**Hand-over after the visit: junction box with jog station for a tool changer**

The customer builds machining centres and needs 200 boxes a year. Each box joins the tool magazine's cables to the main cabinet's trunk. It also lets the setter jog the magazine forward or back when a standby lamp is lit, and stop the machine. Supply, logic and a two-channel safety relay stay in the main cabinet.

**Fixed by the machine**
- The box hangs by its right side, as the operator sees it, on four M8 bolts 90 apart in depth and 327 in height. The bolts go in from inside the box.
- Three conduits rise from below, wired and with connectors and lock nuts already on. They must go in without being taken apart. The connectors need holes of 28, 22 and 39 mm; their nuts measure 37, 31.2 and 53.1 mm over corners.
- They carry 7 sensor, 4 valve and 16 trunk wires, at 24 V DC and at most 1 A each.

**Targets**
- At most 210 wide, 510 high and 190 deep, everything included.
- At most 6.5 kg.
- Jog buttons at least 35 mm between centres, for gloves.
- The emergency stop takes a 150 N blow and opens both safety channels.
- Room for twelve more connections later.
- The wiring is reached with a screwdriver and at most eight screws, with the controls left in place and working.
- IP54 with conduits fitted, in oil mist and coolant splash.
- At most 0.1 ohm from any removable metal part to the case earth.
- Nothing works loose as the magazine indexes.
- Warnings for hand injury and electric shock on the front.

The maker is an ordinary enclosure and control-panel firm. It can mill, punch, weld, fold, laser-cut and paint, and it buys mouldings, castings, extrusions, rubber goods and electrical parts outside.

# The design

## What the brief fixes

Four things size this box: the bolt pattern, the large lock nut, the row of connections and the blow on the stop. Weight hardly loads the bolts: 5.8 kg × 9.81 = 57 N at 95 mm from the wall is 5.4 N·m, or 17 N on each pair 327 mm apart.

I measure x from the middle, y back from the front flanges and z up from the underside.

## Where everything goes

| Choice | Taken | Alternative, and why it loses |
|---|---|---|
| Controls | Below the wiring | Beside it: wiring 177 wide plus controls 121 wide is 298 mm, over 210 |
| Front | Separate cover and operator panel | One lid: the controls come away with it |
| Terminal row | Upright, a duct on each side | Level: 35 blocks with end pieces take 194.5 mm, plus a 25 mm riser to the upper duct; only 207 mm is free inside at the width limit |
| Conduits | One row | Two rows: the second needs at least a 34 mm window and a 5 mm web, 39 mm more depth for the same wire room, so 206 mm overall, over 190 |
| Case | Folded sheet, welded ends | Moulded or die-cast: 200 a year doesn't repay a tool for a 450 mm box |

The lower bolts sit at z = 105, above the panel, where they can be reached through the cover's opening. With 327 mm between bolts and 18 mm above, the case is 450 high.

In depth, the stop's housing ends at y = 40 and the gland plates run from 77 to 137. That leaves 37 mm between them for wires, in a case 140 deep.

## A case light enough to hang

The case and gland plates are 1.5 mm steel, about 3.3 kg. In 2 mm they would gain a third, 1.1 kg, and the box would weigh 6.9 kg.

One blank makes the back, the sides and two 16 mm front flanges. Top and bottom fit between the walls with 0.2 mm root gaps, and their own front flanges complete the frame.

A cross strip backs the seam between the lids and carries both seals. At about 40 kPa the foam pushes on it with 15.5 × 158 × 0.04 = 98 N. A flat strip could bow by up to 3.6 mm. A 12 mm lip along its top edge cuts that to about 0.05 mm.

## The blow on the stop

The panel spans 174 mm between screws, with the stop 48 mm from the right-hand pair. The moment is 150 × 48 × 126 / 174 = 5,210 N·mm. The keyed hole leaves 46.8 mm of the panel's 71 mm height.

| Thickness | Average stress at the hole |
|---|---|
| 1.5 mm | 297 MPa |
| 2 mm | 167 MPa |
| 2.5 mm | 107 MPa |

DC01 may yield from 140 MPa, so the panel is 2.5 mm. It gives about 0.5 mm, inside the 1 mm gap behind it.

The cover has the same thickness for a different reason. In 1.5 mm it would be 4.6 times as flexible between screws, and the foam there would lose far more of its squeeze.

## Seals that can't be overtightened

The lids don't rest on foam alone. They seat on the heads of closed-end rivet nuts, which set the squeeze:

- Cover: 5 mm foam to 3 mm, 40%.
- Panel and gland plates: 1.5 mm foam to 1 mm, 33%.

The cover has the longest seal, so it gets the thick foam: a 0.3 mm bow costs 6 points of squeeze there, but 20 points on 1.5 mm foam. As a result the cover stands 2 mm proud of the panel.

The nuts lie outside the foam. M4 tapped straight into 1.5 mm sheet would have only two threads, too few for lids that are opened again and again.

## Conduits that arrive complete

Plain holes would mean taking the connectors off. Instead the bottom has windows of 38, 34 and 55 mm, through which the lock nuts pass and in which they turn. Plates split through the conduit holes then close round the connectors.

There are two short and two long halves. Each pair is one piece and the same piece turned over. Three screws hold each half, and toothed washers on bare steel earth it.

## Panel and wiring

The buttons are 40 mm apart with 16 mm between bezels. The stop's 40 mm head is 15 mm from the nearer bezel. Keys in notched holes keep these switches from turning.

The rail carries 28 blocks, five of them spare, and has room for ten more between its end fixings. The stop's two channels alternate along the terminals, so a short between neighbours never bridges a contact.

## Pieces and processes

| Piece | Material | Process and what it asks |
|---|---|---|
| Shell | DC01, 1.5 | Laser, four bends of one radius; rivet-nut holes start 2 mm from the bends, so they are drilled after welding |
| Top, bottom | DC01, 1.5 | Laser, one bend with reliefs, weld |
| Cross strip | DC01, 1.5 | Laser, one bend, butt welds reached from the front |
| Gland plates | DC01, 1.5 | Laser, powder with contact seats masked |
| Cover, panel | DC01, 2.5 | Laser, weld studs, powder |
| Cover gasket | NBR foam, 5 | Steel-rule die, webs of 5 mm |
| Panel and gland gaskets | NBR foam, 1.5 | Cut from sheet, webs of 2 mm or more |
| Labels, stop ring | Yellow PET | Cut from self-adhesive sheet; the labels' sheet is bought printed in black and laminated |

**Bought:** switches and lamp, TH35 rail, terminals and bridges, slotted ducts, tie mounts, studs, rivet nuts and screws. The stop has two positive-opening contacts. All switches are rated 2 A.

## Order of assembly

1. Weld studs, bottom, top and strip to the shell; dress, drill, tap, mask and powder-coat.
2. Set the rivet nuts. Fit gland gasket and plates.
3. Fit tie mounts, rail, ducts, terminals and bridges.
4. Build the panel. The stop goes in from behind, because its housing is larger than its hole; the mushroom screws on last.
5. Wire, and bond the case. Screw on the panel, close the ducts, bond panel and cover and test, then screw on the cover.

## Check against the brief

| Target | Verdict |
|---|---|
| 210 × 510 × 190 | Met: 190 × 456 × 167, from mushroom to duct-screw tips |
| 6.5 kg | Met: 5.8 kg |
| M8 pattern, bolted from inside | Met: four 10 mm holes, 90 × 327 |
| Conduits go in complete | Met: at least 1 mm on diameter round every nut |
| Wires, 1 A at 24 V | Met: 2 A switches, 24 A terminals |
| Buttons 35 mm apart | Met: 40 mm |
| 150 N on the stop | Met by calculation for the panel under a central blow, 107 MPa average at the hole; the bought switch itself and a blow on the head's edge are to be tested |
| Both channels open | Met: two positive-opening contacts |
| Twelve more connections | Met: five spare blocks and ten free places |
| Eight screws, controls stay | Met for the terminals and ducts: six screws; the switches' own connections lie behind the panel's four, so the target is missed if the customer counts them, which is still to be asked |
| IP54 | To be tested, once the four bolt holes have sealing washers and the gland plates have the extra screws and sealant named below, none of which are in the model yet |
| 0.1 ohm | To be tested; the cover's 0.42 m lead of 2.5 mm² adds only 3 milliohm. Missed by the stop's zinc ring nut, which touches only plastic: it must become a plastic one. The lamp's nut needs a bare seat on the panel |
| Nothing works loose | To be tested |
| Warnings | Met by the labels' print, though the model shows bare film: the hand label carries the sign for crushed hands (ISO 7010 W024), the triangle the one for electricity (W012), and the wide label says "Keep hands out of the magazine. Beware of electric shock." |

**Open points and trade-offs**
- The long gland plates have 110 mm between screws. I estimate the squeeze falls to 22% there with 20 N of conduit hanging on them, and the halves only butt. Before release each long half needs a fourth screw between its two conduit holes, 45 mm from the screw near the joint so that it clears the large window, with the foam led round it. The butt joints need sealant. Test this first.
- Beside the rivet nuts of both lids only 3 mm of foam bears on the flange. This is open until the splash test; if it leaks, 18 mm flanges would carry the full 5 mm, with the ducts moved 2 mm inwards so that their screws can still be reached.
- The cover has no hinge. It must be held as the last screw comes out, then hung on its left screws with its earth lead attached.
- The duct screws go through the back, and their threads need sealant. They are M3 × 5, whose tips stand out only 1.2 mm; M3 × 8 would stand out 4.2 mm, where they can cut hands.

design.py (build123d, millimetres) builds the pieces and their assembly, and ends with product, the parts list, where each made piece names the folder of its shop programs. Its other words: bodies: what moves as one, the first standing still; joins: how the copies of a body hold; joints: a tree, each at 0 in the pose drawn; holds_by: the pair that keeps a setting, or hand, or load; stops: copies that meet at the end of a range; order: each copy with the way it comes from, and how far; show: about six seconds of the product at work; stands: false if it is held, hung or bolted down; mounted: what a wall, door or bench holds; part_of: the larger machine; yearly: how many are made in a year; spec: the ratings, loads, sizes and flows of such a product; turn: leaves its place by turning; harnesses: wires and cables with their ends, holds and runs, cut to length.

FILE: design.py
"""Junction box with jog station for the tool changer of a machining centre."""
from build123d import *


# Case: x from its middle, y from its front flanges, z from its underside
WIDTH, DEPTH, HEIGHT = 190, 140, 450
SHEET, BEND_R = 1.5, 1.5
CORNER = SHEET + BEND_R
BACK = DEPTH - SHEET
SEAM = 0.2  # root gap of the welds
FLANGE, SILL = 16, 7.5  # front flanges; the lowest one clears the switch nuts
OPENING = WIDTH - 2 * FLANGE
SPAN = OPENING - SEAM  # the free front flanges spring to it in the welding jig
STRIP_Z, STRIP_H, STRIP_LIP = 74, 24, 12  # cross strip behind the cover's lower edge
BOLT_HOLE = 10  # in the right wall, for the machine's M8 bolts (ISO 273 coarse)
BOLTS = [(y, z) for y in (20, 110) for z in (105, 432)]

# Cover and panel
LID_W, LID_R = 184, 1
LID_T = 2.5  # bears a blow on the stop, and keeps the foam squeezed between the screws
COVER_GAP, PANEL_GAP = 3, 1  # the lids seat on the heads of rivet nuts, which are this high
COVER_Z, COVER_H = 260, 370
PANEL_Z, PANEL_H = 37.5, 71
SCREW_X, COVER_PITCH = 87, 180
COVER_SCREWS = [(x, COVER_Z + row * COVER_PITCH) for x in (-SCREW_X, SCREW_X) for row in (-1, 0, 1)]
PANEL_SCREWS = [(x, z) for x in (-SCREW_X, SCREW_X) for z in (10, 68)]
COVER_FOAM, PANEL_FOAM = 5, 1.5  # gaskets, squeezed by 25 to 40%; drawn free, into lid and flange
FOAM_INSET, FOAM_NOTCH, FOAM_BAND = 0.5, 10, 5  # band: beside the rivet nuts and along the panel's top
COVER_FACE, FACE = -COVER_GAP - LID_T, -PANEL_GAP - LID_T
FILM = 0.25
WARNING_Z, WARNING_SIZE = 114, (150, 57)
HAND_Z, HAND_SIZE = 207, (75, 95)
SHOCK_Z, SHOCK_SIDE = 275.5, 53

# Fasteners
M3, M4 = 3, 4
CLEAR_M4 = 4.5  # ISO 273 medium
PAN_HEAD = {M3: (5.6, 2.4), M4: (8, 3.1)}  # ISO 7045
SCREW_L = {"Cover": 14, "Panel": 12, "Gland plate": 12}
RIVET_HOLE, RIVET_HEAD, RIVET_L, RIVET_THREAD = 6, 9, 12, (3, 11)  # closed-end rivet nuts as set
CUT_RIVET_HOLE = 6.1  # laser-cut in the bottom
SPRING_WASHER = 0.9  # DIN 127 B, pressed flat
WASHER, THICK_WASHER, LUG = 0.8, 1.6, 0.8
STUD_L, STUD_FOOT, EARTH_FLANGE = 10, (5.5, 0.8), (10, 1.5)  # weld studs; a lug lies on the bare flange

# Gland plates: two pairs of halves that meet on the line of the conduit holes
GLAND_Y, GLAND_HALF, GLAND_EDGE = 107, 30, 5
GLAND_GAP = 0.15  # the powder on both edges fills it, so the halves butt
GLAND_END, GLAND_JOINT = 90, -30
CONDUITS = {-60: 28, 0: 22, 50: 39}  # x: hole, for G3/4, G1/2 and 38.1 mm conduit connectors
WINDOWS = (38, 34, 55)  # in the bottom: lock nuts of 32, 27 and 46 across flats turn in them and pass through
GLAND_BAND = 2  # least width of foam round a window
GLAND_FACE = -PANEL_GAP - SHEET  # the plates seat on the same rivet nuts and foam as the panel
LIFT = WASHER + PAN_HEAD[M4][1] - GLAND_FACE

# Controls
BUTTON_PITCH, BUTTON_Z = 40, 18
LAMP = (-28, 48)
BUTTONS = [(LAMP[0] + side * BUTTON_PITCH / 2, BUTTON_Z) for side in (-1, 1)]
STOP = (39, 28)
BUTTON_D, BUTTON_HOLE, BUTTON_NOTCH = 16, 16.2, (1.9, 17.9)  # IEC 60947-5-1 D16
BEZEL, BEZEL_H, GUARD_H, BEZEL_FLOOR = (24, 18), 7, 9, 1.5
CAP, CAP_TOP, CAP_PLAY = (21.4, 15.6), 9.5, 0.4
BUTTON_STROKE, BUTTON_STEM, BUTTON_LENGTH = 3, 8, 24
TAG_LENGTH, BUTTON_TAGS, LAMP_TAGS = 6, 7, 3.5  # solder tags and their pitch
LAMP_FOOT, LAMP_TIP, LAMP_MOUTH, LAMP_H = 10, 8, 6.8, 5.5
LAMP_D, LAMP_HOLE, LAMP_LENGTH, LED_D = 8, 8.2, 14, 5
STOP_D, STOP_HOLE, STOP_NOTCH = 22, 22.4, (3.2, 24.2)  # IEC 60947-5-1 D22
KEY_PLAY = 0.2  # of the switches' keys in these notches
RING_D, RING_T = 44, 0.5
COLLAR_D, COLLAR_H, COLLAR_KNURL, COLLAR_TEETH = 33, 8.5, 3.5, 72
HEAD_D, HEAD_RIM, HEAD_DOME, HEAD_TEETH = 40, 3.5, 4, 96
STOP_STROKE, STOP_TWIST, STOP_STEM = 5, 45, 18
STOP_SHOULDER, STOP_NECK = 29, 9  # behind the panel
BLOCK, BLOCK_PITCH, BLOCK_ENTRY = (36, 28, 32), 8, 8  # housing of the stop's two contacts, with four clamps
STOP_LENGTH = RING_T + LID_T + STOP_NECK + BLOCK[2]

# Inside
DUCT_X, DUCT_Z, DUCT_SCREW_PITCH = 76, 278, 250
DUCT_SCREWS = [(x, DUCT_Z + end * DUCT_SCREW_PITCH / 2) for x in (-DUCT_X, DUCT_X) for end in (-1, 1)]
DUCT_W, DUCT_H, DUCT_L, DUCT_WALL = 25, 50, 275, 1.5
SLOT_W, SLOT_PITCH, SLOTS = 10, 25, 11
RAIL_W, RAIL_H, RAIL_CROWN, RAIL_T, RAIL_L = 35, 7.5, 27, 1, 250  # IEC 60715 TH35-7.5
RAIL_PITCH = 25  # of its slots
RAIL_STUDS = [end * (RAIL_L - RAIL_PITCH) / 2 for end in (-1, 1)]
EARTHS, TERMINALS, BRIDGED = 4, 24, 3  # earth blocks first, then three bridged ones each for +24V and 0V
TERMINAL_T, TERMINAL_W, TERMINAL_H, ENTRY_H = 5, 42, 46, 22
BRIDGE_W, BRIDGE_H, PIN_L, PIN_T, SOCKET_T = 3, 6, 16, 1, 0.95  # a bridge's pins are tight in their sockets
END_PLATE_T, END_STOP_T, END_STOP_H = 1.5, 9, 36
ROW_START = -2.5 * SLOT_PITCH  # five blocks face each slot of the ducts
ROW_END = ROW_START + (EARTHS + TERMINALS) * TERMINAL_T
MAIN_STUD, COVER_STUD, PANEL_STUD = (-35, 160), (-40, 355), (70, 20)  # earth studs at (x, z)
LEFT_STUD, RIGHT_STUD = (40, COVER_STUD[1]), (55, 60)  # at (y, z) on the side walls, for the lids' leads
ENTRY_TIE_Z, LEAD_TIE_Z = 70, 300  # ties above the conduits, and at both ends of the cover's lead
PANEL_TIE, LOOP_TIE = (-60, 42), (85, 100)  # at both ends of the panel's loop: on the panel, on the left wall
TIE_W, TIE_H, TIE_BASE, TIE_REACH = 10, 5.5, 2, 13  # tie mounts; the stud stands beside the bridge

UP = (Align.CENTER, Align.CENTER, Align.MIN)
DOWN = (Align.CENTER, Align.CENTER, Align.MAX)
STANDING = (Align.CENTER, Align.MIN)


def folded(*corners, thickness=SHEET, radius=BEND_R):
    """Section of bent sheet, from the corners of its middle line."""
    with BuildSketch() as section:
        with BuildLine():
            FilletPolyline(*corners, radius=radius + thickness / 2)
        trace(line_width=thickness)
    return section.sketch


def make_shell():
    with BuildPart() as shell:
        with BuildSketch():
            with Locations((0, DEPTH / 2)):
                RectangleRounded(WIDTH, DEPTH, CORNER)
                RectangleRounded(WIDTH - 2 * SHEET, DEPTH - 2 * SHEET, BEND_R, mode=Mode.SUBTRACT)
            Rectangle(OPENING, 2 * CORNER, mode=Mode.SUBTRACT)
        extrude(amount=HEIGHT)
        with BuildSketch(Plane.XZ), Locations(COVER_SCREWS + PANEL_SCREWS):
            Circle(RIVET_HOLE / 2)
        extrude(amount=-SHEET, mode=Mode.SUBTRACT)
        with BuildSketch(Plane.XZ.offset(-DEPTH)), Locations(DUCT_SCREWS):
            Circle(M3 / 2)
        extrude(amount=SHEET, mode=Mode.SUBTRACT)
        with BuildSketch(Plane.YZ.offset(WIDTH / 2)), Locations(BOLTS):
            Circle(BOLT_HOLE / 2)
        extrude(amount=-SHEET, mode=Mode.SUBTRACT)
    return shell.part


def end_wall(flange):
    """Plate that fits between the shell's walls, with a front flange between two bend reliefs."""
    inset = 2 * (SHEET + SEAM)
    with BuildPart() as wall:
        with BuildSketch():
            with Locations((0, DEPTH / 2)):
                RectangleRounded(WIDTH - inset, DEPTH - inset, BEND_R)
            Rectangle(SPAN, 2 * CORNER, mode=Mode.SUBTRACT)
            with GridLocations(SPAN + SHEET, 0, 2, 1):  # drawn open, though the weld fills them
                SlotOverall(2 * (CORNER + SHEET), SHEET, rotation=90, mode=Mode.SUBTRACT)
        extrude(amount=SHEET)
        with BuildSketch(Plane.YZ):
            add(folded((SHEET / 2, flange), (SHEET / 2, SHEET / 2), (2 * CORNER, SHEET / 2)))
        extrude(amount=SPAN / 2, both=True)
    return wall.part


def make_top():
    return end_wall(FLANGE)


def gland_screws(end):
    """The three screws of the half plate that reaches from the joint to x = end."""
    inward = GLAND_EDGE if end < GLAND_JOINT else -GLAND_EDGE
    outer = GLAND_HALF - GLAND_EDGE
    return [(end + inward, GLAND_EDGE), (end + inward, outer), (GLAND_JOINT - inward, outer)]


GLAND_SCREWS = [(x, GLAND_Y + side * y) for end in (-GLAND_END, GLAND_END) for x, y in gland_screws(end) for side in (-1, 1)]


def make_bottom():
    with BuildPart() as bottom:
        add(end_wall(SILL))
        with BuildSketch():
            for x, window in zip(CONDUITS, WINDOWS):
                with Locations((x, GLAND_Y)):
                    Circle(window / 2)
            with Locations(GLAND_SCREWS):
                Circle(CUT_RIVET_HOLE / 2)
        extrude(amount=SHEET, mode=Mode.SUBTRACT)
    return bottom.part


def make_cross_strip():
    with BuildPart() as strip:
        with BuildSketch(Plane.YZ):
            add(folded((SHEET / 2, STRIP_LIP), (SHEET / 2, SHEET / 2), (STRIP_H, SHEET / 2)))
        extrude(amount=SPAN / 2, both=True)
    return strip.part


def make_gland_gasket():
    """Foam round the windows, inside the rivet nuts; only a band runs along the long plates' span, so they stay flat."""
    _, middle, right = CONDUITS
    with BuildPart() as seal:
        with BuildSketch() as outline:
            Rectangle(2 * GLAND_END, 2 * GLAND_HALF)
            with Locations((0, -GLAND_Y)), Locations(GLAND_SCREWS):
                Rectangle(FOAM_NOTCH, FOAM_NOTCH, mode=Mode.SUBTRACT)
            fillet(outline.vertices(), FOAM_INSET)
            for x, window in zip(CONDUITS, WINDOWS):
                with Locations((x, 0)):
                    Circle(window / 2 + GLAND_BAND)
                    Circle(window / 2, mode=Mode.SUBTRACT)
            with Locations(((middle + right) / 2, 0)):
                RectangleRounded(right - middle, 2 * (GLAND_HALF - FOAM_BAND), LID_R, mode=Mode.SUBTRACT)
        extrude(amount=PANEL_FOAM / 2, both=True)
    return seal.part


def gland_plate(end):
    with BuildPart() as plate:
        with BuildSketch():
            with Locations(((end + GLAND_JOINT) / 2, GLAND_HALF / 2)):
                Rectangle(abs(end - GLAND_JOINT) - GLAND_GAP, GLAND_HALF - GLAND_GAP)
            for x, hole in CONDUITS.items():
                with Locations((x, 0)):
                    Circle(hole / 2, mode=Mode.SUBTRACT)
            with Locations(gland_screws(end)):
                Circle(CLEAR_M4 / 2, mode=Mode.SUBTRACT)
        extrude(amount=SHEET / 2, both=True)
    return plate.part


def make_short_gland_plate():
    return gland_plate(-GLAND_END)


def make_long_gland_plate():
    return gland_plate(GLAND_END)


def make_cover():
    with BuildPart() as cover:
        with BuildSketch():
            RectangleRounded(LID_W, COVER_H, LID_R)
            with Locations((0, -COVER_Z)), Locations(COVER_SCREWS):
                Circle(CLEAR_M4 / 2, mode=Mode.SUBTRACT)
        extrude(amount=LID_T)
    return cover.part


def keyed_hole(hole, notch, turn=0):
    """Switch hole with the notch for its key."""
    with BuildSketch() as cutout:
        Circle(hole / 2)
        Rectangle(notch[0], notch[1] - hole / 2, rotation=turn, align=STANDING)
    return cutout.sketch


def make_panel():
    with BuildPart() as panel:
        with BuildSketch():
            RectangleRounded(LID_W, PANEL_H, LID_R)
            with Locations((0, -PANEL_Z)):
                for places, hole in (PANEL_SCREWS, CLEAR_M4), (LAMP, LAMP_HOLE):
                    with Locations(places):
                        Circle(hole / 2, mode=Mode.SUBTRACT)
                with Locations(BUTTONS):
                    add(keyed_hole(BUTTON_HOLE, BUTTON_NOTCH, 90), mode=Mode.SUBTRACT)
                with Locations(STOP):
                    add(keyed_hole(STOP_HOLE, STOP_NOTCH), mode=Mode.SUBTRACT)
        extrude(amount=LID_T)
    return panel.part


def gasket(middle, height, low, high, screws, foam):
    """Foam frame behind a lid, open from low to high; the rivet nuts stay outside it."""
    with BuildPart() as frame:
        with BuildSketch():
            RectangleRounded(LID_W - 2 * FOAM_INSET, height - 2 * FOAM_INSET, LID_R)
            with Locations((0, (low + high) / 2 - middle)):
                RectangleRounded(2 * (SCREW_X - FOAM_BAND) - FOAM_NOTCH, high - low, LID_R, mode=Mode.SUBTRACT)
            with Locations((0, -middle)), Locations(screws):
                RectangleRounded(FOAM_NOTCH, FOAM_NOTCH, FOAM_INSET, mode=Mode.SUBTRACT)
        extrude(amount=foam / 2, both=True)
    return frame.part


def make_cover_gasket():
    return gasket(COVER_Z, COVER_H, STRIP_Z + STRIP_H / 2, HEIGHT - FLANGE, COVER_SCREWS, COVER_FOAM)


def make_panel_gasket():
    return gasket(PANEL_Z, PANEL_H, SILL, PANEL_Z + PANEL_H / 2 - FOAM_INSET - FOAM_BAND, PANEL_SCREWS, PANEL_FOAM)


def label(size):
    with BuildPart() as film:
        with BuildSketch():
            RectangleRounded(*size, 1)
        extrude(amount=FILM)
    return film.part


def make_warning_label():
    return label(WARNING_SIZE)


def make_hand_label():
    return label(HAND_SIZE)


def make_shock_label():
    with BuildPart() as film:
        with BuildSketch() as outline:
            Triangle(a=SHOCK_SIDE, b=SHOCK_SIDE, c=SHOCK_SIDE)
            fillet(outline.vertices(), 2)
        extrude(amount=FILM)
    return film.part


def make_stop_ring():
    with BuildPart() as disc:
        with BuildSketch():
            Circle(RING_D / 2)
            add(keyed_hole(STOP_HOLE, STOP_NOTCH), mode=Mode.SUBTRACT)
        extrude(amount=RING_T)
    return disc.part


# Bought controls: z = 0 is the face that they seat on, +z points at the operator
def knurl(diameter, teeth, depth=0.5):
    """Outline of a straight knurl."""
    points = [Vector(diameter / 2 - depth * (n % 2), 0).rotate(Axis.Z, n * 180 / teeth) for n in range(2 * teeth)]
    with BuildSketch() as outline:
        Polygon(*points, align=None)
    return outline.sketch


def ring_nut(outside, thread, height):
    with BuildPart() as nut:
        extrude(knurl(outside, 24), amount=height)
        Hole(thread / 2)
    return nut.part


def key(hole, notch):
    """Keeps a switch from turning in the panel."""
    with BuildSketch() as outline:
        Rectangle(notch[0] - KEY_PLAY, notch[1] - hole / 2 - KEY_PLAY, align=STANDING)
    return outline.sketch


def make_button_body():
    with BuildPart() as body:
        Box(*BEZEL, GUARD_H, align=UP)
        chamfer(body.edges().group_by(Axis.Z)[-1].filter_by(Axis.X), 1)
        with Locations((0, 0, BEZEL_H)):  # a guard stands at each end of the cap
            Box(CAP[0] + CAP_PLAY, BEZEL[1], GUARD_H, align=UP, mode=Mode.SUBTRACT)
        with Locations((0, 0, BEZEL_FLOOR)):
            Box(CAP[0] + CAP_PLAY, CAP[1] + CAP_PLAY, GUARD_H, align=UP, mode=Mode.SUBTRACT)
        Cylinder(BUTTON_D / 2, BUTTON_LENGTH / 2, align=DOWN)
        Cylinder(BUTTON_D / 2 - 1, BUTTON_LENGTH, align=DOWN)
        extrude(Rot(Z=90) * key(BUTTON_HOLE, BUTTON_NOTCH), amount=KEY_PLAY - LID_T)
        Cylinder(BUTTON_STEM / 2 + 0.1, BUTTON_LENGTH, mode=Mode.SUBTRACT)
        with Locations((0, 0, -BUTTON_LENGTH)), GridLocations(BUTTON_TAGS, 0, 2, 1):
            Box(0.5, 2.8, TAG_LENGTH, align=DOWN)
    return body.part


def make_button_cap():
    underside = BEZEL_FLOOR + BUTTON_STROKE
    with BuildPart() as cap:
        with Locations((0, 0, underside)):
            Box(*CAP, CAP_TOP - underside, align=UP)
            Cylinder(BUTTON_STEM / 2, BUTTON_LENGTH / 2, align=DOWN)
        fillet(cap.edges().group_by(Axis.Z)[-1], 0.5)
    return cap.part


def make_lamp_bezel():
    with BuildPart() as bezel:
        with BuildSketch(Plane.XZ):
            Polygon((LED_D / 2, -LAMP_LENGTH), (LAMP_D / 2, -LAMP_LENGTH), (LAMP_D / 2, 0), (LAMP_FOOT / 2, 0),
                    (LAMP_TIP / 2, LAMP_H), (LAMP_MOUTH / 2, LAMP_H), (LED_D / 2, 2), align=None)
        revolve()
    return bezel.part


def make_lamp_led():
    with BuildPart() as led:
        with Locations((0, 0, -LAMP_LENGTH)):
            Cylinder(LED_D / 2, LAMP_LENGTH + LAMP_H - 1, align=UP)
            with GridLocations(LAMP_TAGS, 0, 2, 1):
                Box(0.5, 2, TAG_LENGTH, align=DOWN)
        fillet(led.edges().sort_by(Axis.Z)[-1], 2)
    return led.part


def make_stop_body():
    """Barrel and contact housing in one; it goes through the panel from behind."""
    shoulder = -RING_T - LID_T
    with BuildPart() as body:
        with Locations((0, 0, shoulder)):
            Cylinder(STOP_D / 2, COLLAR_H - shoulder, align=UP)
            Cylinder(STOP_SHOULDER / 2, STOP_NECK, align=DOWN)
        extrude(Pos(Z=shoulder) * key(STOP_HOLE, STOP_NOTCH), amount=LID_T)
        with Locations((0, 0, -STOP_LENGTH)):
            Box(*BLOCK, align=UP)
            with GridLocations(BLOCK_PITCH, 0, 4, 1):
                Cylinder(3, 3, align=UP, mode=Mode.SUBTRACT)  # wells of the clamp screws
        with BuildSketch(Plane.XZ), Locations((0, BLOCK_ENTRY - STOP_LENGTH)), GridLocations(BLOCK_PITCH, 0, 4, 1):
            Circle(2)  # wire entries
        extrude(amount=-BLOCK[1] / 2, mode=Mode.SUBTRACT)
        with Locations((0, 0, COLLAR_H)):
            Hole(STOP_STEM / 2 + 0.1, COLLAR_H + 2 * STOP_STROKE)
    return body.part


def make_stop_nut():
    with BuildPart() as nut:
        Cylinder(COLLAR_D / 2 - 1, COLLAR_H, align=UP)
        fillet(nut.edges().sort_by(Axis.Z)[-1], 1.5)
        extrude(knurl(COLLAR_D, COLLAR_TEETH), amount=COLLAR_KNURL)
        Hole(STOP_D / 2)
    return nut.part


def make_stop_head():
    underside = COLLAR_H + STOP_STROKE
    rim = underside + 1
    crown = rim + HEAD_RIM + HEAD_DOME
    with BuildPart() as head:
        with BuildSketch(Plane.XZ):
            with BuildLine():
                Polyline((0, crown), (0, 0), (STOP_STEM / 2, 0), (STOP_STEM / 2, underside), (COLLAR_D / 2, underside),
                         (HEAD_D / 2, rim), (HEAD_D / 2, rim + HEAD_RIM))
                TangentArc((0, crown), (HEAD_D / 2, rim + HEAD_RIM), tangent=(1, 0))
            make_face()
        revolve()
        with BuildSketch(), PolarLocations(HEAD_D / 2, HEAD_TEETH):  # grip for the reset twist
            Rectangle(0.7, 0.7, rotation=45)
        extrude(amount=crown, mode=Mode.SUBTRACT)
    return head.part


# Bought wiring parts: z = 0 is the face that carries the duct or the rail, y runs along it
def make_duct():
    side, neck = (DUCT_W - DUCT_WALL) / 2, DUCT_H - 4
    half = [(DUCT_W / 2, 0), (DUCT_W / 2, neck - 3), (side - 1.5, neck), (side - 1.5, neck + 2), (side - 0.5, neck + 2),
            (side - 1.5, DUCT_H), (side - 3, DUCT_H), (side - 3, neck - 0.5), (DUCT_W / 2 - DUCT_WALL, neck - 3.5),
            (DUCT_W / 2 - DUCT_WALL, DUCT_WALL)]
    with BuildPart() as duct:
        with BuildSketch(Plane.XZ):
            Polygon((0, 0), *half, (0, DUCT_WALL), align=None)
            mirror(about=Plane.YZ)
        extrude(amount=DUCT_L / 2, both=True)
        with BuildSketch(Plane.YZ), Locations((0, 8)), GridLocations(SLOT_PITCH, 0, SLOTS, 1):
            RectangleRounded(SLOT_W, DUCT_H - 16, 2, align=STANDING)
            Rectangle(SLOT_W / 2, DUCT_H, align=STANDING)  # the narrow mouth keeps the wires in
        extrude(amount=DUCT_W, both=True, mode=Mode.SUBTRACT)
        with BuildSketch(), GridLocations(0, DUCT_SCREW_PITCH, 1, 2):
            SlotOverall(6, 4, rotation=90)
        extrude(amount=DUCT_WALL, mode=Mode.SUBTRACT)
    return duct.part


def make_duct_lid():
    side = DUCT_W / 2
    with BuildPart() as lid:
        with BuildSketch(Plane.XZ):
            Polygon((0, 0), (side - 1.1, 0), (side - 1.1, -2), (side - 1.9, -2), (side - 1.1, -3.8), (side, -3.8),
                    (side, DUCT_WALL), (0, DUCT_WALL), align=None)
            mirror(about=Plane.YZ)
        extrude(amount=DUCT_L / 2, both=True)
    return lid.part


def make_rail():
    web, low, high = (RAIL_CROWN - RAIL_T) / 2, RAIL_T / 2, RAIL_H - RAIL_T / 2
    with BuildPart() as rail:
        with BuildSketch(Plane.XZ):
            add(folded((-RAIL_W / 2, high), (-web, high), (-web, low), (web, low), (web, high), (RAIL_W / 2, high),
                       thickness=RAIL_T, radius=0.8))
        extrude(amount=RAIL_L / 2, both=True)
        with BuildSketch(), GridLocations(0, RAIL_PITCH, 1, RAIL_L // RAIL_PITCH):
            SlotOverall(15, 6.2, rotation=90)
        extrude(amount=RAIL_T, mode=Mode.SUBTRACT)
    return rail.part


def rail_block(thickness, height=TERMINAL_H):
    """Shouldered block whose foot hooks under both edges of the rail."""
    side, edge, under = TERMINAL_W / 2, RAIL_W / 2, RAIL_H - RAIL_T
    with BuildPart() as block:
        with BuildSketch(Plane.XZ):
            Polygon((0, RAIL_H), (edge, RAIL_H), (edge, under), (edge - 0.7, under), (edge + 0.5, under - 3),
                    (side, under - 3), (side, height - 16), (side - 8, height - 12), (side - 10, height), (0, height), align=None)
            mirror(about=Plane.YZ)
        extrude(amount=-thickness)
    return block.part


def make_terminal():
    with BuildPart() as terminal:
        add(rail_block(TERMINAL_T))
        with Locations((0, TERMINAL_T / 2, ENTRY_H)), GridLocations(TERMINAL_W, 0, 2, 1):
            Box(20, TERMINAL_T - 1, 5, mode=Mode.SUBTRACT)  # wire entries
        with Locations((0, TERMINAL_T / 2, TERMINAL_H)), GridLocations(15, 0, 2, 1):
            Hole(1.9, 12)  # wells of the clamp screws
        add(bridge(1, SOCKET_T), mode=Mode.SUBTRACT)
    return terminal.part


def bridge(poles, pin=PIN_T):
    """Insulated comb that plugs into the middle of neighbouring terminals."""
    with BuildPart() as comb:
        with Locations((0, poles * TERMINAL_T / 2, TERMINAL_H)):
            Box(BRIDGE_W, poles * TERMINAL_T, BRIDGE_H, align=DOWN)
            with GridLocations(0, TERMINAL_T, 1, poles):
                Box(pin, BRIDGE_W, PIN_L, align=DOWN)
    return comb.part


def make_tie_mount():
    with BuildPart() as mount:
        with BuildSketch():
            SlotCenterPoint((-TIE_REACH / 2, 0), (0, 0), TIE_W)
        extrude(amount=TIE_BASE)
        with Locations(Location((-TIE_REACH, 0, 0), (180, 0, 0))):
            CounterBoreHole(CLEAR_M4 / 2, 3, 1)  # the recess takes the stud's foot
        Box(6, TIE_W, TIE_H, align=UP)
        with Locations((0, 0, TIE_BASE)):
            Box(6, 5, 2, align=UP, mode=Mode.SUBTRACT)
    return mount.part


# Bought fasteners
def ring(outside, bore, height):
    with BuildPart() as tube:
        Cylinder(outside / 2, height, align=UP)
        Hole(bore / 2)
    return tube.part


def pan_screw(thread, length):
    across, high = PAN_HEAD[thread]
    with BuildPart() as screw:
        Cylinder(across / 2, high, align=UP)
        fillet(screw.edges().sort_by(Axis.Z)[-1], 0.55 * high)
        Cylinder(thread / 2, length, align=DOWN)
        with BuildSketch(Plane.XY.offset(high)), PolarLocations(0, 2, angular_range=180):
            Rectangle(thread, thread / 4)
        extrude(amount=-high / 2, mode=Mode.SUBTRACT)
    return screw.part


def hex_nut(flats, thread, height):
    with BuildPart() as nut:
        with BuildSketch():
            RegularPolygon(flats / 2, 6, major_radius=False)
        extrude(amount=height)
        Hole(thread / 2)
    return nut.part


def make_lock_nut():
    with BuildPart() as nut:
        add(hex_nut(7, M4, 3.2))
        add(ring(6.6, M4, 5))
    return nut.part


def rivet_nut(head):
    """Set from the front: its shank bulges behind the sheet, and its far end is shut."""
    with BuildPart() as nut:
        Cylinder(RIVET_HEAD / 2, head, align=UP)
        Cylinder(RIVET_HOLE / 2, RIVET_L, align=DOWN)
        with Locations((0, 0, -SHEET)):
            Cylinder(RIVET_HOLE / 2 + 1, 1, align=DOWN)
        with Locations((0, 0, head)):
            CounterBoreHole(M4 / 2, CLEAR_M4 / 2, head + RIVET_THREAD[0], head + RIVET_THREAD[1])
    return nut.part


def weld_stud(across, high):
    with BuildPart() as stud:
        Cylinder(across / 2, high, align=UP)
        Cylinder(M4 / 2, STUD_L, align=UP)
    return stud.part


# Places in the product, whose lowest points are the heads of the gland plates' screws
def at(x, y, z):
    return (x, y, z + LIFT)


def forward(place, y):
    """At (x, z) and depth y, facing the operator."""
    return Location(at(place[0], y, place[1]), (90, 0, 0))


def backward(place, y):
    return Location(at(place[0], y, place[1]), (-90, 0, 0))


def on_wall(side, place):
    """At (y, z) inside the left (-1) or right (1) wall."""
    return Location(at(side * (WIDTH / 2 - SHEET), *place), (90, -side * 90, 0))


def on_rail(along):
    return forward((0, DUCT_Z + along), BACK)

BLOCKS = [on_rail(ROW_START + n * TERMINAL_T) for n in range(EARTHS + TERMINALS)]
EARTH_STUDS = [forward(MAIN_STUD, BACK), on_wall(-1, LEFT_STUD), on_wall(1, RIGHT_STUD),
               backward(COVER_STUD, -COVER_GAP), backward(PANEL_STUD, -PANEL_GAP)]
LUGS = [stud * Pos(Z=EARTH_FLANGE[1]) for stud in EARTH_STUDS]
TIES = [*[forward((x, ENTRY_TIE_Z), BACK) for x in CONDUITS], on_wall(-1, LOOP_TIE), on_wall(-1, (LEFT_STUD[0], LEAD_TIE_Z)),
        backward((COVER_STUD[0], LEAD_TIE_Z), -COVER_GAP), backward(PANEL_TIE, -PANEL_GAP) * Rot(Z=90)]
STUDS = [mount * Pos(X=-TIE_REACH) for mount in TIES] + [on_rail(along) for along in RAIL_STUDS]
STUD_SEATS = [stud * Pos(Z=TIE_BASE if n < len(TIES) else RAIL_T) for n, stud in enumerate(STUDS)]
GLAND_SEATS = [Location(at(*p, GLAND_FACE), (180, 0, 0)) for p in GLAND_SCREWS]
PANEL_SEATS = [forward(p, FACE) for p in PANEL_SCREWS]
COVER_SEATS = [forward(p, COVER_FACE) for p in COVER_SCREWS]

if __name__ == "__main__":
    short_plate, long_plate = make_short_gland_plate(), make_long_gland_plate()
    halves = [Location(at(0, GLAND_Y, GLAND_FACE + SHEET / 2), (flip, 0, 0)) for flip in (0, 180)]
    terminal, end_stop = make_terminal(), rail_block(END_STOP_T, END_STOP_H)
    spring_washer = ring(7.6, 4.1, SPRING_WASHER)
    assembly = Compound(children=[
        Location(at(0, 0, 0)) * make_shell(),  # Shell-1
        Location(at(0, 0, HEIGHT), (0, 180, 0)) * make_top(),  # Top-1
        Location(at(0, 0, 0)) * make_bottom(),  # Bottom-1
        backward((0, STRIP_Z + STRIP_H / 2), 0) * make_cross_strip(),  # Cross strip-1
        *[forward(p, 0) * rivet_nut(COVER_GAP) for p in COVER_SCREWS],  # Cover rivet nut
        *[forward(p, 0) * rivet_nut(PANEL_GAP) for p in PANEL_SCREWS],  # Panel rivet nut
        *[Location(at(*p, 0), (180, 0, 0)) * rivet_nut(PANEL_GAP) for p in GLAND_SCREWS],  # Gland rivet nut
        Location(at(0, GLAND_Y, -PANEL_GAP / 2)) * make_gland_gasket(),  # Gland gasket-1
        *[half * short_plate for half in halves],  # Short gland plate
        *[half * long_plate for half in halves],  # Long gland plate
        *[seat * ring(8, 4.3, WASHER) for seat in GLAND_SEATS],  # Gland plate washer
        *[seat * Pos(Z=WASHER) * pan_screw(M4, SCREW_L["Gland plate"]) for seat in GLAND_SEATS],  # Gland plate screw
        on_rail(0) * make_rail(),  # Rail-1
        *[place * terminal for place in BLOCKS[:EARTHS]],  # Earth terminal
        *[place * terminal for place in BLOCKS[EARTHS:]],  # Terminal
        *[BLOCKS[first] * bridge(BRIDGED) for first in (EARTHS, EARTHS + BRIDGED)],  # Bridge
        on_rail(ROW_END) * rail_block(END_PLATE_T),  # Terminal end plate-1
        *[on_rail(along) * end_stop for along in (ROW_START - END_STOP_T, ROW_END + END_PLATE_T)],  # End stop
        *[forward((x, DUCT_Z), BACK) * make_duct() for x in (-DUCT_X, DUCT_X)],  # Duct
        *[forward((x, DUCT_Z), BACK - DUCT_H) * make_duct_lid() for x in (-DUCT_X, DUCT_X)],  # Duct lid
        *[forward(p, BACK - DUCT_WALL) * ring(9, 3.2, WASHER) for p in DUCT_SCREWS],  # Duct washer
        *[forward(p, BACK - DUCT_WALL - WASHER) * pan_screw(M3, 5) for p in DUCT_SCREWS],  # Duct screw
        *[place * make_tie_mount() for place in TIES],  # Tie mount
        *[place * weld_stud(*STUD_FOOT) for place in STUDS],  # Stud
        *[seat * ring(12, 4.3, THICK_WASHER) for seat in STUD_SEATS],  # Stud washer
        *[seat * Pos(Z=THICK_WASHER) * make_lock_nut() for seat in STUD_SEATS],  # Stud nut
        *[place * weld_stud(*EARTH_FLANGE) for place in EARTH_STUDS],  # Earth stud
        *[seat * Pos(Z=LUG) * ring(9, 4.3, WASHER) for seat in LUGS],  # Earth washer
        *[seat * Pos(Z=LUG + WASHER) * spring_washer for seat in LUGS],  # Earth lock washer
        *[seat * Pos(Z=LUG + WASHER + SPRING_WASHER) * hex_nut(7, M4, 3.2) for seat in LUGS],  # Earth nut
        forward((0, PANEL_Z), -PANEL_GAP / 2) * make_panel_gasket(),  # Panel gasket-1
        forward((0, PANEL_Z), -PANEL_GAP) * make_panel(),  # Panel-1
        *[seat * spring_washer for seat in PANEL_SEATS],  # Panel washer
        *[seat * Pos(Z=SPRING_WASHER) * pan_screw(M4, SCREW_L["Panel"]) for seat in PANEL_SEATS],  # Panel screw
        *[forward(p, FACE) * make_button_body() for p in BUTTONS],  # Button body
        *[forward(p, FACE) * make_button_cap() for p in BUTTONS],  # Button cap
        *[backward(p, -PANEL_GAP) * ring_nut(19, BUTTON_D, 4) for p in BUTTONS],  # Button nut
        forward(LAMP, FACE) * make_lamp_bezel(),  # Lamp bezel-1
        forward(LAMP, FACE) * make_lamp_led(),  # Lamp LED-1
        backward(LAMP, -PANEL_GAP) * hex_nut(11, LAMP_D, 3),  # Lamp nut-1
        forward(STOP, FACE) * make_stop_ring(),  # Stop ring-1
        forward(STOP, FACE - RING_T) * make_stop_body(),  # Stop body-1
        forward(STOP, FACE - RING_T) * make_stop_head(),  # Stop head-1
        forward(STOP, FACE - RING_T) * make_stop_nut(),  # Stop nut-1
        forward((0, COVER_Z), -COVER_GAP / 2) * make_cover_gasket(),  # Cover gasket-1
        forward((0, COVER_Z), -COVER_GAP) * make_cover(),  # Cover-1
        *[seat * spring_washer for seat in COVER_SEATS],  # Cover washer
        *[seat * Pos(Z=SPRING_WASHER) * pan_screw(M4, SCREW_L["Cover"]) for seat in COVER_SEATS],  # Cover screw
        forward((0, WARNING_Z), COVER_FACE) * make_warning_label(),  # Warning label-1
        forward((0, HAND_Z), COVER_FACE) * make_hand_label(),  # Hand label-1
        forward((0, SHOCK_Z), COVER_FACE) * make_shock_label(),  # Shock label-1
    ])

FRONT, REAR, ABOVE, BELOW, LEFT, RIGHT = [0, -1, 0], [0, 1, 0], [0, 0, 1], [0, 0, -1], [-1, 0, 0], [1, 0, 0]


def copies(piece, count):
    return [f"{piece}-{n + 1}" for n in range(count)]


# Wiring: panel and magazine reach the terminals through the left duct, the main cabinet's trunk through the right.
# The supply, its 2 A fuse and the two-channel safety relay are in that cabinet
CONTROL, EARTH, BOND = "0.5 mm2 blue", "1.5 mm2 green-yellow", "2.5 mm2 green-yellow"
# The stop's channels A and B alternate, so the relay sees any short between neighbouring terminals
CONTROLS = {"FWD": "fwd.1", "REV": "rev.2", "STANDBY": "lamp.1",
            "STOP A1": "stop.1", "STOP B1": "stop.3", "STOP A2": "stop.2", "STOP B2": "stop.4"}
SENSORS, VALVES = ["COUNT", "HOME", "POT UP", "POT DOWN"], ["RAISE", "LOWER"]
NETS = [*["PE"] * EARTHS, *["+24V"] * BRIDGED, *["0V"] * BRIDGED, *CONTROLS, *SENSORS, *VALVES]  # from below; five are spare
AMPS = {"PE": 0, "+24V": 0.2, "0V": 0.7, **dict.fromkeys(VALVES, 0.5), **dict.fromkeys([*CONTROLS, *SENSORS], 0.1)}
ROW = copies("Earth terminal", EARTHS) + copies("Terminal", TERMINALS)
LOW_SLOT, TAIL, UNDER_DUCT = DUCT_Z + ROW_START + SLOT_PITCH / 2, 38, DUCT_Z - DUCT_L / 2 - 15


def clamp(n, side):
    return {"on": ROW[n], "by": "ferrule", "out": [side, 0, 0],
            "at": (BLOCKS[n] * Pos(side * TERMINAL_W / 2, TERMINAL_T / 2, ENTRY_H)).position}


def tags(copy, place, length, pitch):
    return {"on": copy, "by": "solder", "at": at(place[0], FACE + length + TAG_LENGTH, place[1]), "out": REAR,
            "row": RIGHT, "pitch": pitch}


def lug(n, out, **more):
    return {"on": f"Earth stud-{n}", "by": "ring M4", "out": out, "at": LUGS[n - 1].position, **more}


def tie(n, along=ABOVE, bundle=7):
    return {"tie": f"Tie mount-{n}", "at": (TIES[n - 1] * Pos(Z=TIE_H + bundle / 2)).position, "along": along}


def loom(name, after, pins, side, y, ends, holds, runs, share=0, links=()):
    """Harness that goes on from its hold "duct" at depth y, and through the nearest slots to the terminals of its nets.
    Of several blocks with one net it takes the one numbered share."""
    blocks = {NETS.index(net) + share * (NETS.count(net) > 1): net for net in pins}
    holds["duct"] = {"at": at(side * DUCT_X, y, LOW_SLOT - 20), "along": ABOVE}
    for slot in range(SLOTS):
        served = [f"t{n}" for n in blocks if n * TERMINAL_T // SLOT_PITCH == slot]
        rise, z = 30 + slot * SLOT_PITCH, LOW_SLOT + slot * SLOT_PITCH
        bend, mouth = at(side * (DUCT_X + 2 * slot), y, z - 8), at(side * (DUCT_X - DUCT_W / 2 - 4), y, z)
        if len(served) > 1:
            holds[f"slot{slot}"] = {"at": mouth, "along": [-side, 0, 0]}
            runs += [["duct", rise, bend, f"slot{slot}"], *[[f"slot{slot}", TAIL, t] for t in served]]
        elif served:
            runs += [["duct", rise + TAIL - 2, bend, mouth, *served]]
    wires = [[net, pins[net], f"t{n}.1", EARTH if net == "PE" else CONTROL, AMPS[net]] for n, net in blocks.items()]
    return {"name": name, "after": after, "ends": {**ends, **{f"t{n}": clamp(n, side) for n in blocks}},
            "holds": holds, "runs": runs, "wires": [*wires, *links]}


def conduit(name, n, nets, side, y, length, share, bundle):
    """Wires through hole n; they end there, where the machine's bushed conduit takes them on."""
    return loom(name, "Bridge-2", {net: f"machine.{pin}" for pin, net in enumerate(nets, 1)}, side, y,
                {"machine": {"by": "open", "at": at(list(CONDUITS)[n - 1], GLAND_Y, GLAND_FACE), "out": ABOVE}},
                {"tie": tie(n, bundle=bundle)},
                [["machine", 80, "tie"], ["tie", length, at(side * DUCT_X, y, UNDER_DUCT), "duct"]], share)


def bond(name, after, a, b, run, **holds):
    return {"name": name, "after": after, "ends": {"a": a, "b": b}, "holds": holds, "runs": [["a", *run, "b"]],
            "wires": [["PE", "a.1", "b.1", BOND]]}


HARNESSES = [
    conduit("Sensors", 1, ["PE", "+24V", "0V", *SENSORS], side=-1, y=126, length=142, share=1, bundle=6),
    conduit("Valves", 2, ["PE", "0V", *VALVES], side=-1, y=115, length=185, share=2, bundle=5),
    conduit("Trunk", 3, dict.fromkeys(NETS), side=1, y=120, length=145, share=0, bundle=9),
    loom("Panel", "@panel", {"+24V": "fwd.2", "0V": "lamp.2", **CONTROLS}, side=-1, y=104,
         ends={"fwd": tags("Button body-1", BUTTONS[0], BUTTON_LENGTH, BUTTON_TAGS),  # soldered and sleeved on the bench
               "rev": tags("Button body-2", BUTTONS[1], BUTTON_LENGTH, BUTTON_TAGS),
               "lamp": tags("Lamp LED-1", LAMP, LAMP_LENGTH, LAMP_TAGS),
               "stop": {"on": "Stop body-1", "by": "ferrule", "out": ABOVE, "row": RIGHT, "pitch": BLOCK_PITCH,
                        "at": at(STOP[0], FACE - RING_T + STOP_LENGTH - BLOCK_ENTRY, STOP[1] + BLOCK[1] / 2)}},
         holds={"fan": {"at": at(-38, 33, 38), "along": FRONT}, "anchor": tie(7, LEFT), "tie": tie(4)},
         runs=[["fwd", 65, at(-45, 55, 26), "fan"], ["rev", 75, at(-22, 57, 26), "fan"], ["lamp", 70, at(-30, 53, 50), "fan"],
               ["stop", 135, at(25, 42, 70), at(-20, 60, 45), "fan"], ["fan", 42, "anchor"],
               {"via": ["anchor", 200, at(-80, 30, 42), at(-65, 65, 15), "tie"], "cover": "spiral"},
               {"via": ["tie", 115, "duct"], "in": "Duct-1"}],
         links=[["+24V", "fwd.2", "rev.1", CONTROL, AMPS["REV"]]]),
    bond("Case earth", "Bridge-2", clamp(0, -1), lug(1, ABOVE), [70]),
    bond("Panel earth", "@panel", lug(3, ABOVE), lug(5, ABOVE, after="Stud nut-7"),
         [240, at(75, 45, 150), at(68, 25, 75)]),  # still slack when the panel's tied loop is taut
    bond("Cover earth", "Duct lid-2", lug(2, BELOW), lug(4, BELOW), [48, "wall", 320, at(-60, 25, 160), "lid", 48],
         wall=tie(5, BELOW, 4), lid=tie(6, ABOVE, 4)),  # the ties keep any pull off the lugs
]


def made(material, finish, *pieces):
    return {p: {"folder": p.lower().replace(" ", "_"), "material": material, "finish": finish} for p in pieces}


def bought(name, material, finish, grams, **more):
    return {"bought": name, "material": material, "finish": finish, "grams": grams, **more}


def thread(male, d, pitch, start, end):
    return [{"male": male, "d": d, "pitch": pitch, "from": [0, 0, start], "to": [0, 0, end]}]


def put(pieces, way, travel=20):
    return {"put": pieces, "from": way, "travel": travel}


def screw_on(piece, places, way, travel=20):
    return [put(copies(f"{piece} {part}", len(places)), way, travel) for part in ("washer", "screw")]


def behind_flange(pieces, side, clear=20):
    return {"put": pieces, "path": [[0, -clear, 0], [-side * DUCT_W, 0, 0], [0, -DEPTH, 0]]}


def in_case(pieces, studs, numbers):
    """Steps that bring pieces in through the opening and onto these studs' places."""
    steps = []
    for n in numbers:
        place, clear = studs[n - 1].position, (studs[n - 1] * Pos(Z=2 * STUD_L)).position
        path = [clear - place, Vector(0, DEPTH / 4, COVER_Z) - clear, [0, -DEPTH, 0]]
        steps += [{"put": [f"{piece}-{n}"], "path": path} for piece in pieces]
    return steps


# Each control comes with a thin panel seal, which isn't drawn
BUTTON_UNIT = "push button switch 16 mm, keyed, 18 x 24 bezel, momentary, 1 NO, 24 V 2 A, IP65"
LAMP_UNIT = "indicator lamp 8 mm, green LED with resistor, 24 V 0.3 W, IP65"
STOP_UNIT = "emergency stop switch 22 mm, unibody, 2 NC positive opening, 24 V 2 A, 40 mm head, latching, twist to reset, IP65"
RIVET_NUTS = copies("Cover rivet nut", len(COVER_SCREWS)) + copies("Panel rivet nut", len(PANEL_SCREWS))
GLAND_NUTS = copies("Gland rivet nut", len(GLAND_SCREWS))
ON_RAIL = ["End stop-1", *ROW, "Terminal end plate-1", "End stop-2"]
TIE_SET, EARTH_SET = ("Tie mount", "Stud washer", "Stud nut"), ("Earth washer", "Earth lock washer", "Earth nut")
CASE_TIES, RAIL_FIXINGS, CASE_EARTHS = (1, 2, 3, 4, 5), (8, 9), (1, 2, 3)  # numbers of the studs on the shell
LABELS = ["Warning label-1", "Hand label-1", "Shock label-1"]

product = {
    "name": "Tool changer junction box with jog station",
    "yearly": 200,
    "part_of": "tool changer of a machining centre",
    "stands": False,
    "mounted": ["Shell-1"],  # by the machine's four bolts through the right wall
    "pieces": {
        **made("steel DC01", "#33342f paint", "Shell", "Top", "Bottom", "Cross strip", "Short gland plate", "Long gland plate"),
        **made("steel DC01", "#232322 paint", "Cover", "Panel"),  # all the paint is epoxy powder
        **made("foam", "black foam", "Cover gasket", "Panel gasket", "Gland gasket"),  # closed-cell NBR sponge, 25 kPa at 25%
        **made("PET", "#d6c41c plastic", "Warning label", "Hand label", "Shock label", "Stop ring"),  # print: words, ISO 7010 W024, W012
        **{f"{lid} rivet nut": bought(f"blind rivet nut M4, knurled, closed end, {kind} head {RIVET_HEAD} x {head}", "steel", "zinc steel",
                                      grams, set=True, threads=thread(False, M4, 0.7, -RIVET_THREAD[0], -RIVET_THREAD[1]))
           for lid, kind, head, grams in (("Cover", "spacer", COVER_GAP, 3), ("Panel", "flat", PANEL_GAP, 2),
                                          ("Gland", "flat", PANEL_GAP, 2))},
        **{p: bought("split lock washer DIN 127 B M4", "steel", "blackened steel", 0.2) for p in ("Cover washer", "Panel washer")},
        "Gland plate washer": bought("toothed lock washer DIN 6798 A M4", "steel", "zinc steel", 0.2),  # earths its plate through the screw
        **{f"{p} screw": {"bought": f"ISO7045 M4x{length}", "finish": "blackened steel"} for p, length in SCREW_L.items()},
        "Duct screw": {"bought": "ISO7045 M3x5"},  # longer tips would cut hands behind the case
        "Duct washer": bought("large washer ISO 7093 M3", "steel", "zinc steel", 0.3),
        "Stud": bought("weld stud ISO 13918 PT M4x10", "mild steel S235", "copper", 1, threads=thread(True, M4, 0.7, STUD_FOOT[1], STUD_L)),
        "Stud washer": bought("thick washer DIN 7349 M4", "steel", "zinc steel", 1.2),
        "Stud nut": {"bought": "ISO10511 M4"},
        "Earth stud": bought("earthing weld stud M4x10, contact flange 10 x 1.5", "mild steel S235", "copper", 2,
                             threads=thread(True, M4, 0.7, EARTH_FLANGE[1], STUD_L)),
        "Earth washer": {"bought": "ISO7089 M4"},
        "Earth lock washer": bought("split lock washer DIN 127 B M4", "steel", "zinc steel", 0.2),
        "Earth nut": {"bought": "ISO4032 M4"},
        "Rail": bought("DIN rail TH35-7.5, slotted, 250 long", "steel", "zinc steel", 80),
        "Bridge": bought("plug-in bridge for terminal blocks, 3 poles, insulated, 24 A", "copper", "red plastic", 2),
        "Terminal": bought("screw terminal block 2.5 mm2, 800 V 24 A", "PA6 V0", "grey plastic", 7),
        "Earth terminal": bought("earth terminal block 2.5 mm2", "PA6 V0", "#8fb82a plastic", 12),  # its foot is metal
        "Terminal end plate": bought("end plate for terminal blocks", "PA6 V0", "grey plastic", 2),
        "End stop": bought("snap-on end stop for TH35 rail", "PA6 V0", "dark grey plastic", 8),
        "Duct": bought("slotted wiring duct 25 x 50, 275 long", "PVC", "grey plastic", 55),
        "Duct lid": bought("wiring duct lid 25, 275 long", "PVC", "grey plastic", 18),
        "Tie mount": bought("cable tie mount 23 x 10, screw-on", "PA6", "white plastic", 1),
        "Button body": bought(BUTTON_UNIT, "PA6 V0", "black plastic", 8, threads=thread(True, BUTTON_D, 1, 0, -BUTTON_LENGTH / 2)),
        "Button cap": bought(BUTTON_UNIT, "PC", "#0f7a4d plastic", 2),
        "Button nut": bought("ring nut M16x1", "PA6", "black plastic", 1, threads=thread(False, BUTTON_D, 1, 0, 4)),
        "Lamp bezel": bought(LAMP_UNIT, "brass", "chrome", 5, threads=thread(True, LAMP_D, 0.75, 0, -LAMP_LENGTH)),
        "Lamp LED": bought(LAMP_UNIT, "PC", "#7fb08c plastic", 1),
        "Lamp nut": bought("panel nut M8x0.75, 11 across flats", "brass", "chrome", 1, threads=thread(False, LAMP_D, 0.75, 0, 3)),
        "Stop body": bought(STOP_UNIT, "PA6 V0", "black plastic", 50, threads=thread(True, STOP_D, 1, -RING_T, COLLAR_H)),
        "Stop head": bought(STOP_UNIT, "PC", "#dc3b30 plastic", 12),
        "Stop nut": bought("knurled front ring nut M22x1", "zinc", "chrome", 22, threads=thread(False, STOP_D, 1, 0, COLLAR_H)),
    },
    "bodies": {"case": ["Shell-1"], "forward cap": ["Button cap-1"], "reverse cap": ["Button cap-2"], "mushroom": ["Stop head-1"]},
    "joins": [
        *[[p, "Shell-1", "weld"] for p in ("Top-1", "Bottom-1", "Cross strip-1")],  # TIG, ground flush
        *[[f"Stud-{n}", "Shell-1", "weld"] for n in CASE_TIES + RAIL_FIXINGS],  # stud welds
        *[[f"Earth stud-{n}", "Shell-1", "weld"] for n in CASE_EARTHS],
        *[[p, "Cover-1", "weld"] for p in ("Earth stud-4", "Stud-6")],
        *[[p, "Panel-1", "weld"] for p in ("Earth stud-5", "Stud-7")],
        *[[p, "Bottom-1", "stake"] for p in GLAND_NUTS],  # their knurls bite into bare holes, which earths the plates
        *[[p, "Shell-1", "stake"] for p in RIVET_NUTS],
        *[[p, "Rail-1", "snap"] for p in ON_RAIL],
        *[[f"Bridge-{n // BRIDGED + 1}", f"Terminal-{n + 1}", "press"] for n in range(2 * BRIDGED)],
        *[[f"Duct lid-{n}", f"Duct-{n}", "snap"] for n in (1, 2)],
        *[[p, "Shell-1", "glue"] for p in copies("Duct screw", len(DUCT_SCREWS))],  # thread sealant, which also locks them
        ["Gland gasket-1", "Bottom-1", "glue"],
        *[[p, "Cover-1", "glue"] for p in ("Cover gasket-1", *LABELS)],
        *[[p, "Panel-1", "glue"] for p in ("Panel gasket-1", "Stop ring-1")],
    ],
    "joints": [  # return springs, outer stops and the latch are inside the bought switches
        *[{"name": name, "type": "slide", "on": "case", "moves": f"{name} cap", "at": at(x, FACE, z), "axis": REAR,
           "range": [0, BUTTON_STROKE]} for name, (x, z) in zip(("forward", "reverse"), BUTTONS)],
        {"name": "stop", "type": "turn-slide", "on": "case", "moves": "mushroom", "at": at(STOP[0], FACE, STOP[1]), "axis": REAR,
         "range": {"slide": [0, STOP_STROKE], "turn": [0, STOP_TWIST]}, "holds_by": ["Stop head-1", "Stop body-1"]},
    ],
    "stops": [
        {"joint": "forward", "at": BUTTON_STROKE, "between": ["Button cap-1", "Button body-1"]},
        {"joint": "reverse", "at": BUTTON_STROKE, "between": ["Button cap-2", "Button body-2"]},
        {"joint": "stop.slide", "at": STOP_STROKE, "between": ["Stop head-1", "Stop body-1"]},
    ],
    "order": [
        {"put": ["Shell-1"]},
        *in_case(["Stud"], STUDS, CASE_TIES + RAIL_FIXINGS),
        *in_case(["Earth stud"], EARTH_STUDS, CASE_EARTHS),
        put(["Bottom-1"], BELOW),
        put(["Top-1"], ABOVE),
        put(["Cross strip-1"], FRONT),  # the case is dressed, drilled and powder-coated after this step
        put(RIVET_NUTS, FRONT),
        put(GLAND_NUTS, BELOW),
        put(["Gland gasket-1"], BELOW),
        *[put([p], BELOW) for p in copies("Short gland plate", 2) + copies("Long gland plate", 2)],
        *screw_on("Gland plate", GLAND_SCREWS, BELOW),
        *in_case(TIE_SET, STUDS, CASE_TIES),
        put(["Rail-1"], FRONT, DEPTH),
        *in_case(TIE_SET[1:], STUDS, RAIL_FIXINGS),
        behind_flange(["Duct-1"], -1),
        behind_flange(["Duct-2"], 1),
        behind_flange(["Duct washer-1", "Duct washer-2"], -1, DUCT_H),
        behind_flange(["Duct washer-3", "Duct washer-4"], 1, DUCT_H),
        put(copies("Duct screw", 4), FRONT, DEPTH + 10),
        *[put([p], FRONT, DEPTH) for p in ON_RAIL + copies("Bridge", 2)],
        *[put([f"{p}-1"], FRONT, DEPTH) for p in EARTH_SET],
        {"group": "panel", "steps": [
            {"put": ["Panel-1"]},
            put(["Earth stud-5", "Stud-7"], REAR),  # powder-coated once the studs are on
            put(["Panel gasket-1"], REAR),
            *[put([f"{p}-7"], REAR) for p in TIE_SET],
            *[put([f"{p}-5"], REAR) for p in EARTH_SET],
            *[put([f"Button body-{n}", f"Button cap-{n}"], FRONT, 40) for n in (1, 2)],
            put(["Lamp bezel-1", "Lamp LED-1"], FRONT, 40),
            put(["Button nut-1", "Button nut-2", "Lamp nut-1"], REAR, 40),
            put(["Stop ring-1"], FRONT),
            put(["Stop body-1"], REAR),
            put(["Stop nut-1"], FRONT),
            put(["Stop head-1"], FRONT)]},  # the mushroom screws onto its plunger last
        put(["@panel"], FRONT, 60),
        *screw_on("Panel", PANEL_SCREWS, FRONT),
        behind_flange(["Duct lid-1"], -1),
        behind_flange(["Duct lid-2"], 1),
        *in_case(EARTH_SET, EARTH_STUDS, CASE_EARTHS[1:]),
        {"group": "cover", "steps": [
            {"put": ["Cover-1"]},
            put(["Earth stud-4", "Stud-6"], REAR),  # powder-coated once the studs are on
            put(["Cover gasket-1"], REAR),
            put(LABELS, FRONT),
            *[put([f"{p}-6"], REAR) for p in TIE_SET],
            # here and in service the cover hangs beside the opening on its left screws, turned over like an open door
            *[put([f"{p}-4"], REAR) for p in EARTH_SET]]},
        put(["@cover"], FRONT),
        *screw_on("Cover", COVER_SCREWS, FRONT),
    ],
    "harnesses": HARNESSES,
    "show": [
        {"light": True, "seconds": 1},
        {"move": {"forward": BUTTON_STROKE}, "seconds": 0.6}, {"move": {"forward": 0}, "seconds": 0.6},
        {"move": {"reverse": BUTTON_STROKE}, "seconds": 0.6}, {"move": {"reverse": 0}, "seconds": 0.6},
        {"move": {"stop.slide": STOP_STROKE}, "seconds": 0.5}, {"light": False, "seconds": 0.5},
        {"move": {"stop.turn": STOP_TWIST}, "seconds": 1}, {"move": {"stop.slide": 0, "stop.turn": 0}, "seconds": 0.6},
    ],
    "spec": {
        "size": [WIDTH, None, HEIGHT + LIFT], "grams": 5800, "volts": 24, "watts": 1,
        "mates": [["Panel-1", "22 hole", at(STOP[0], FACE, STOP[1]), FRONT],
                  *[["Panel-1", "16 hole", at(x, FACE, z), FRONT] for x, z in BUTTONS], ["Rail-1", "DIN rail"]],
        "loads": [{"on": "Stop head-1", "newtons": 150, "way": REAR}],
    },
}
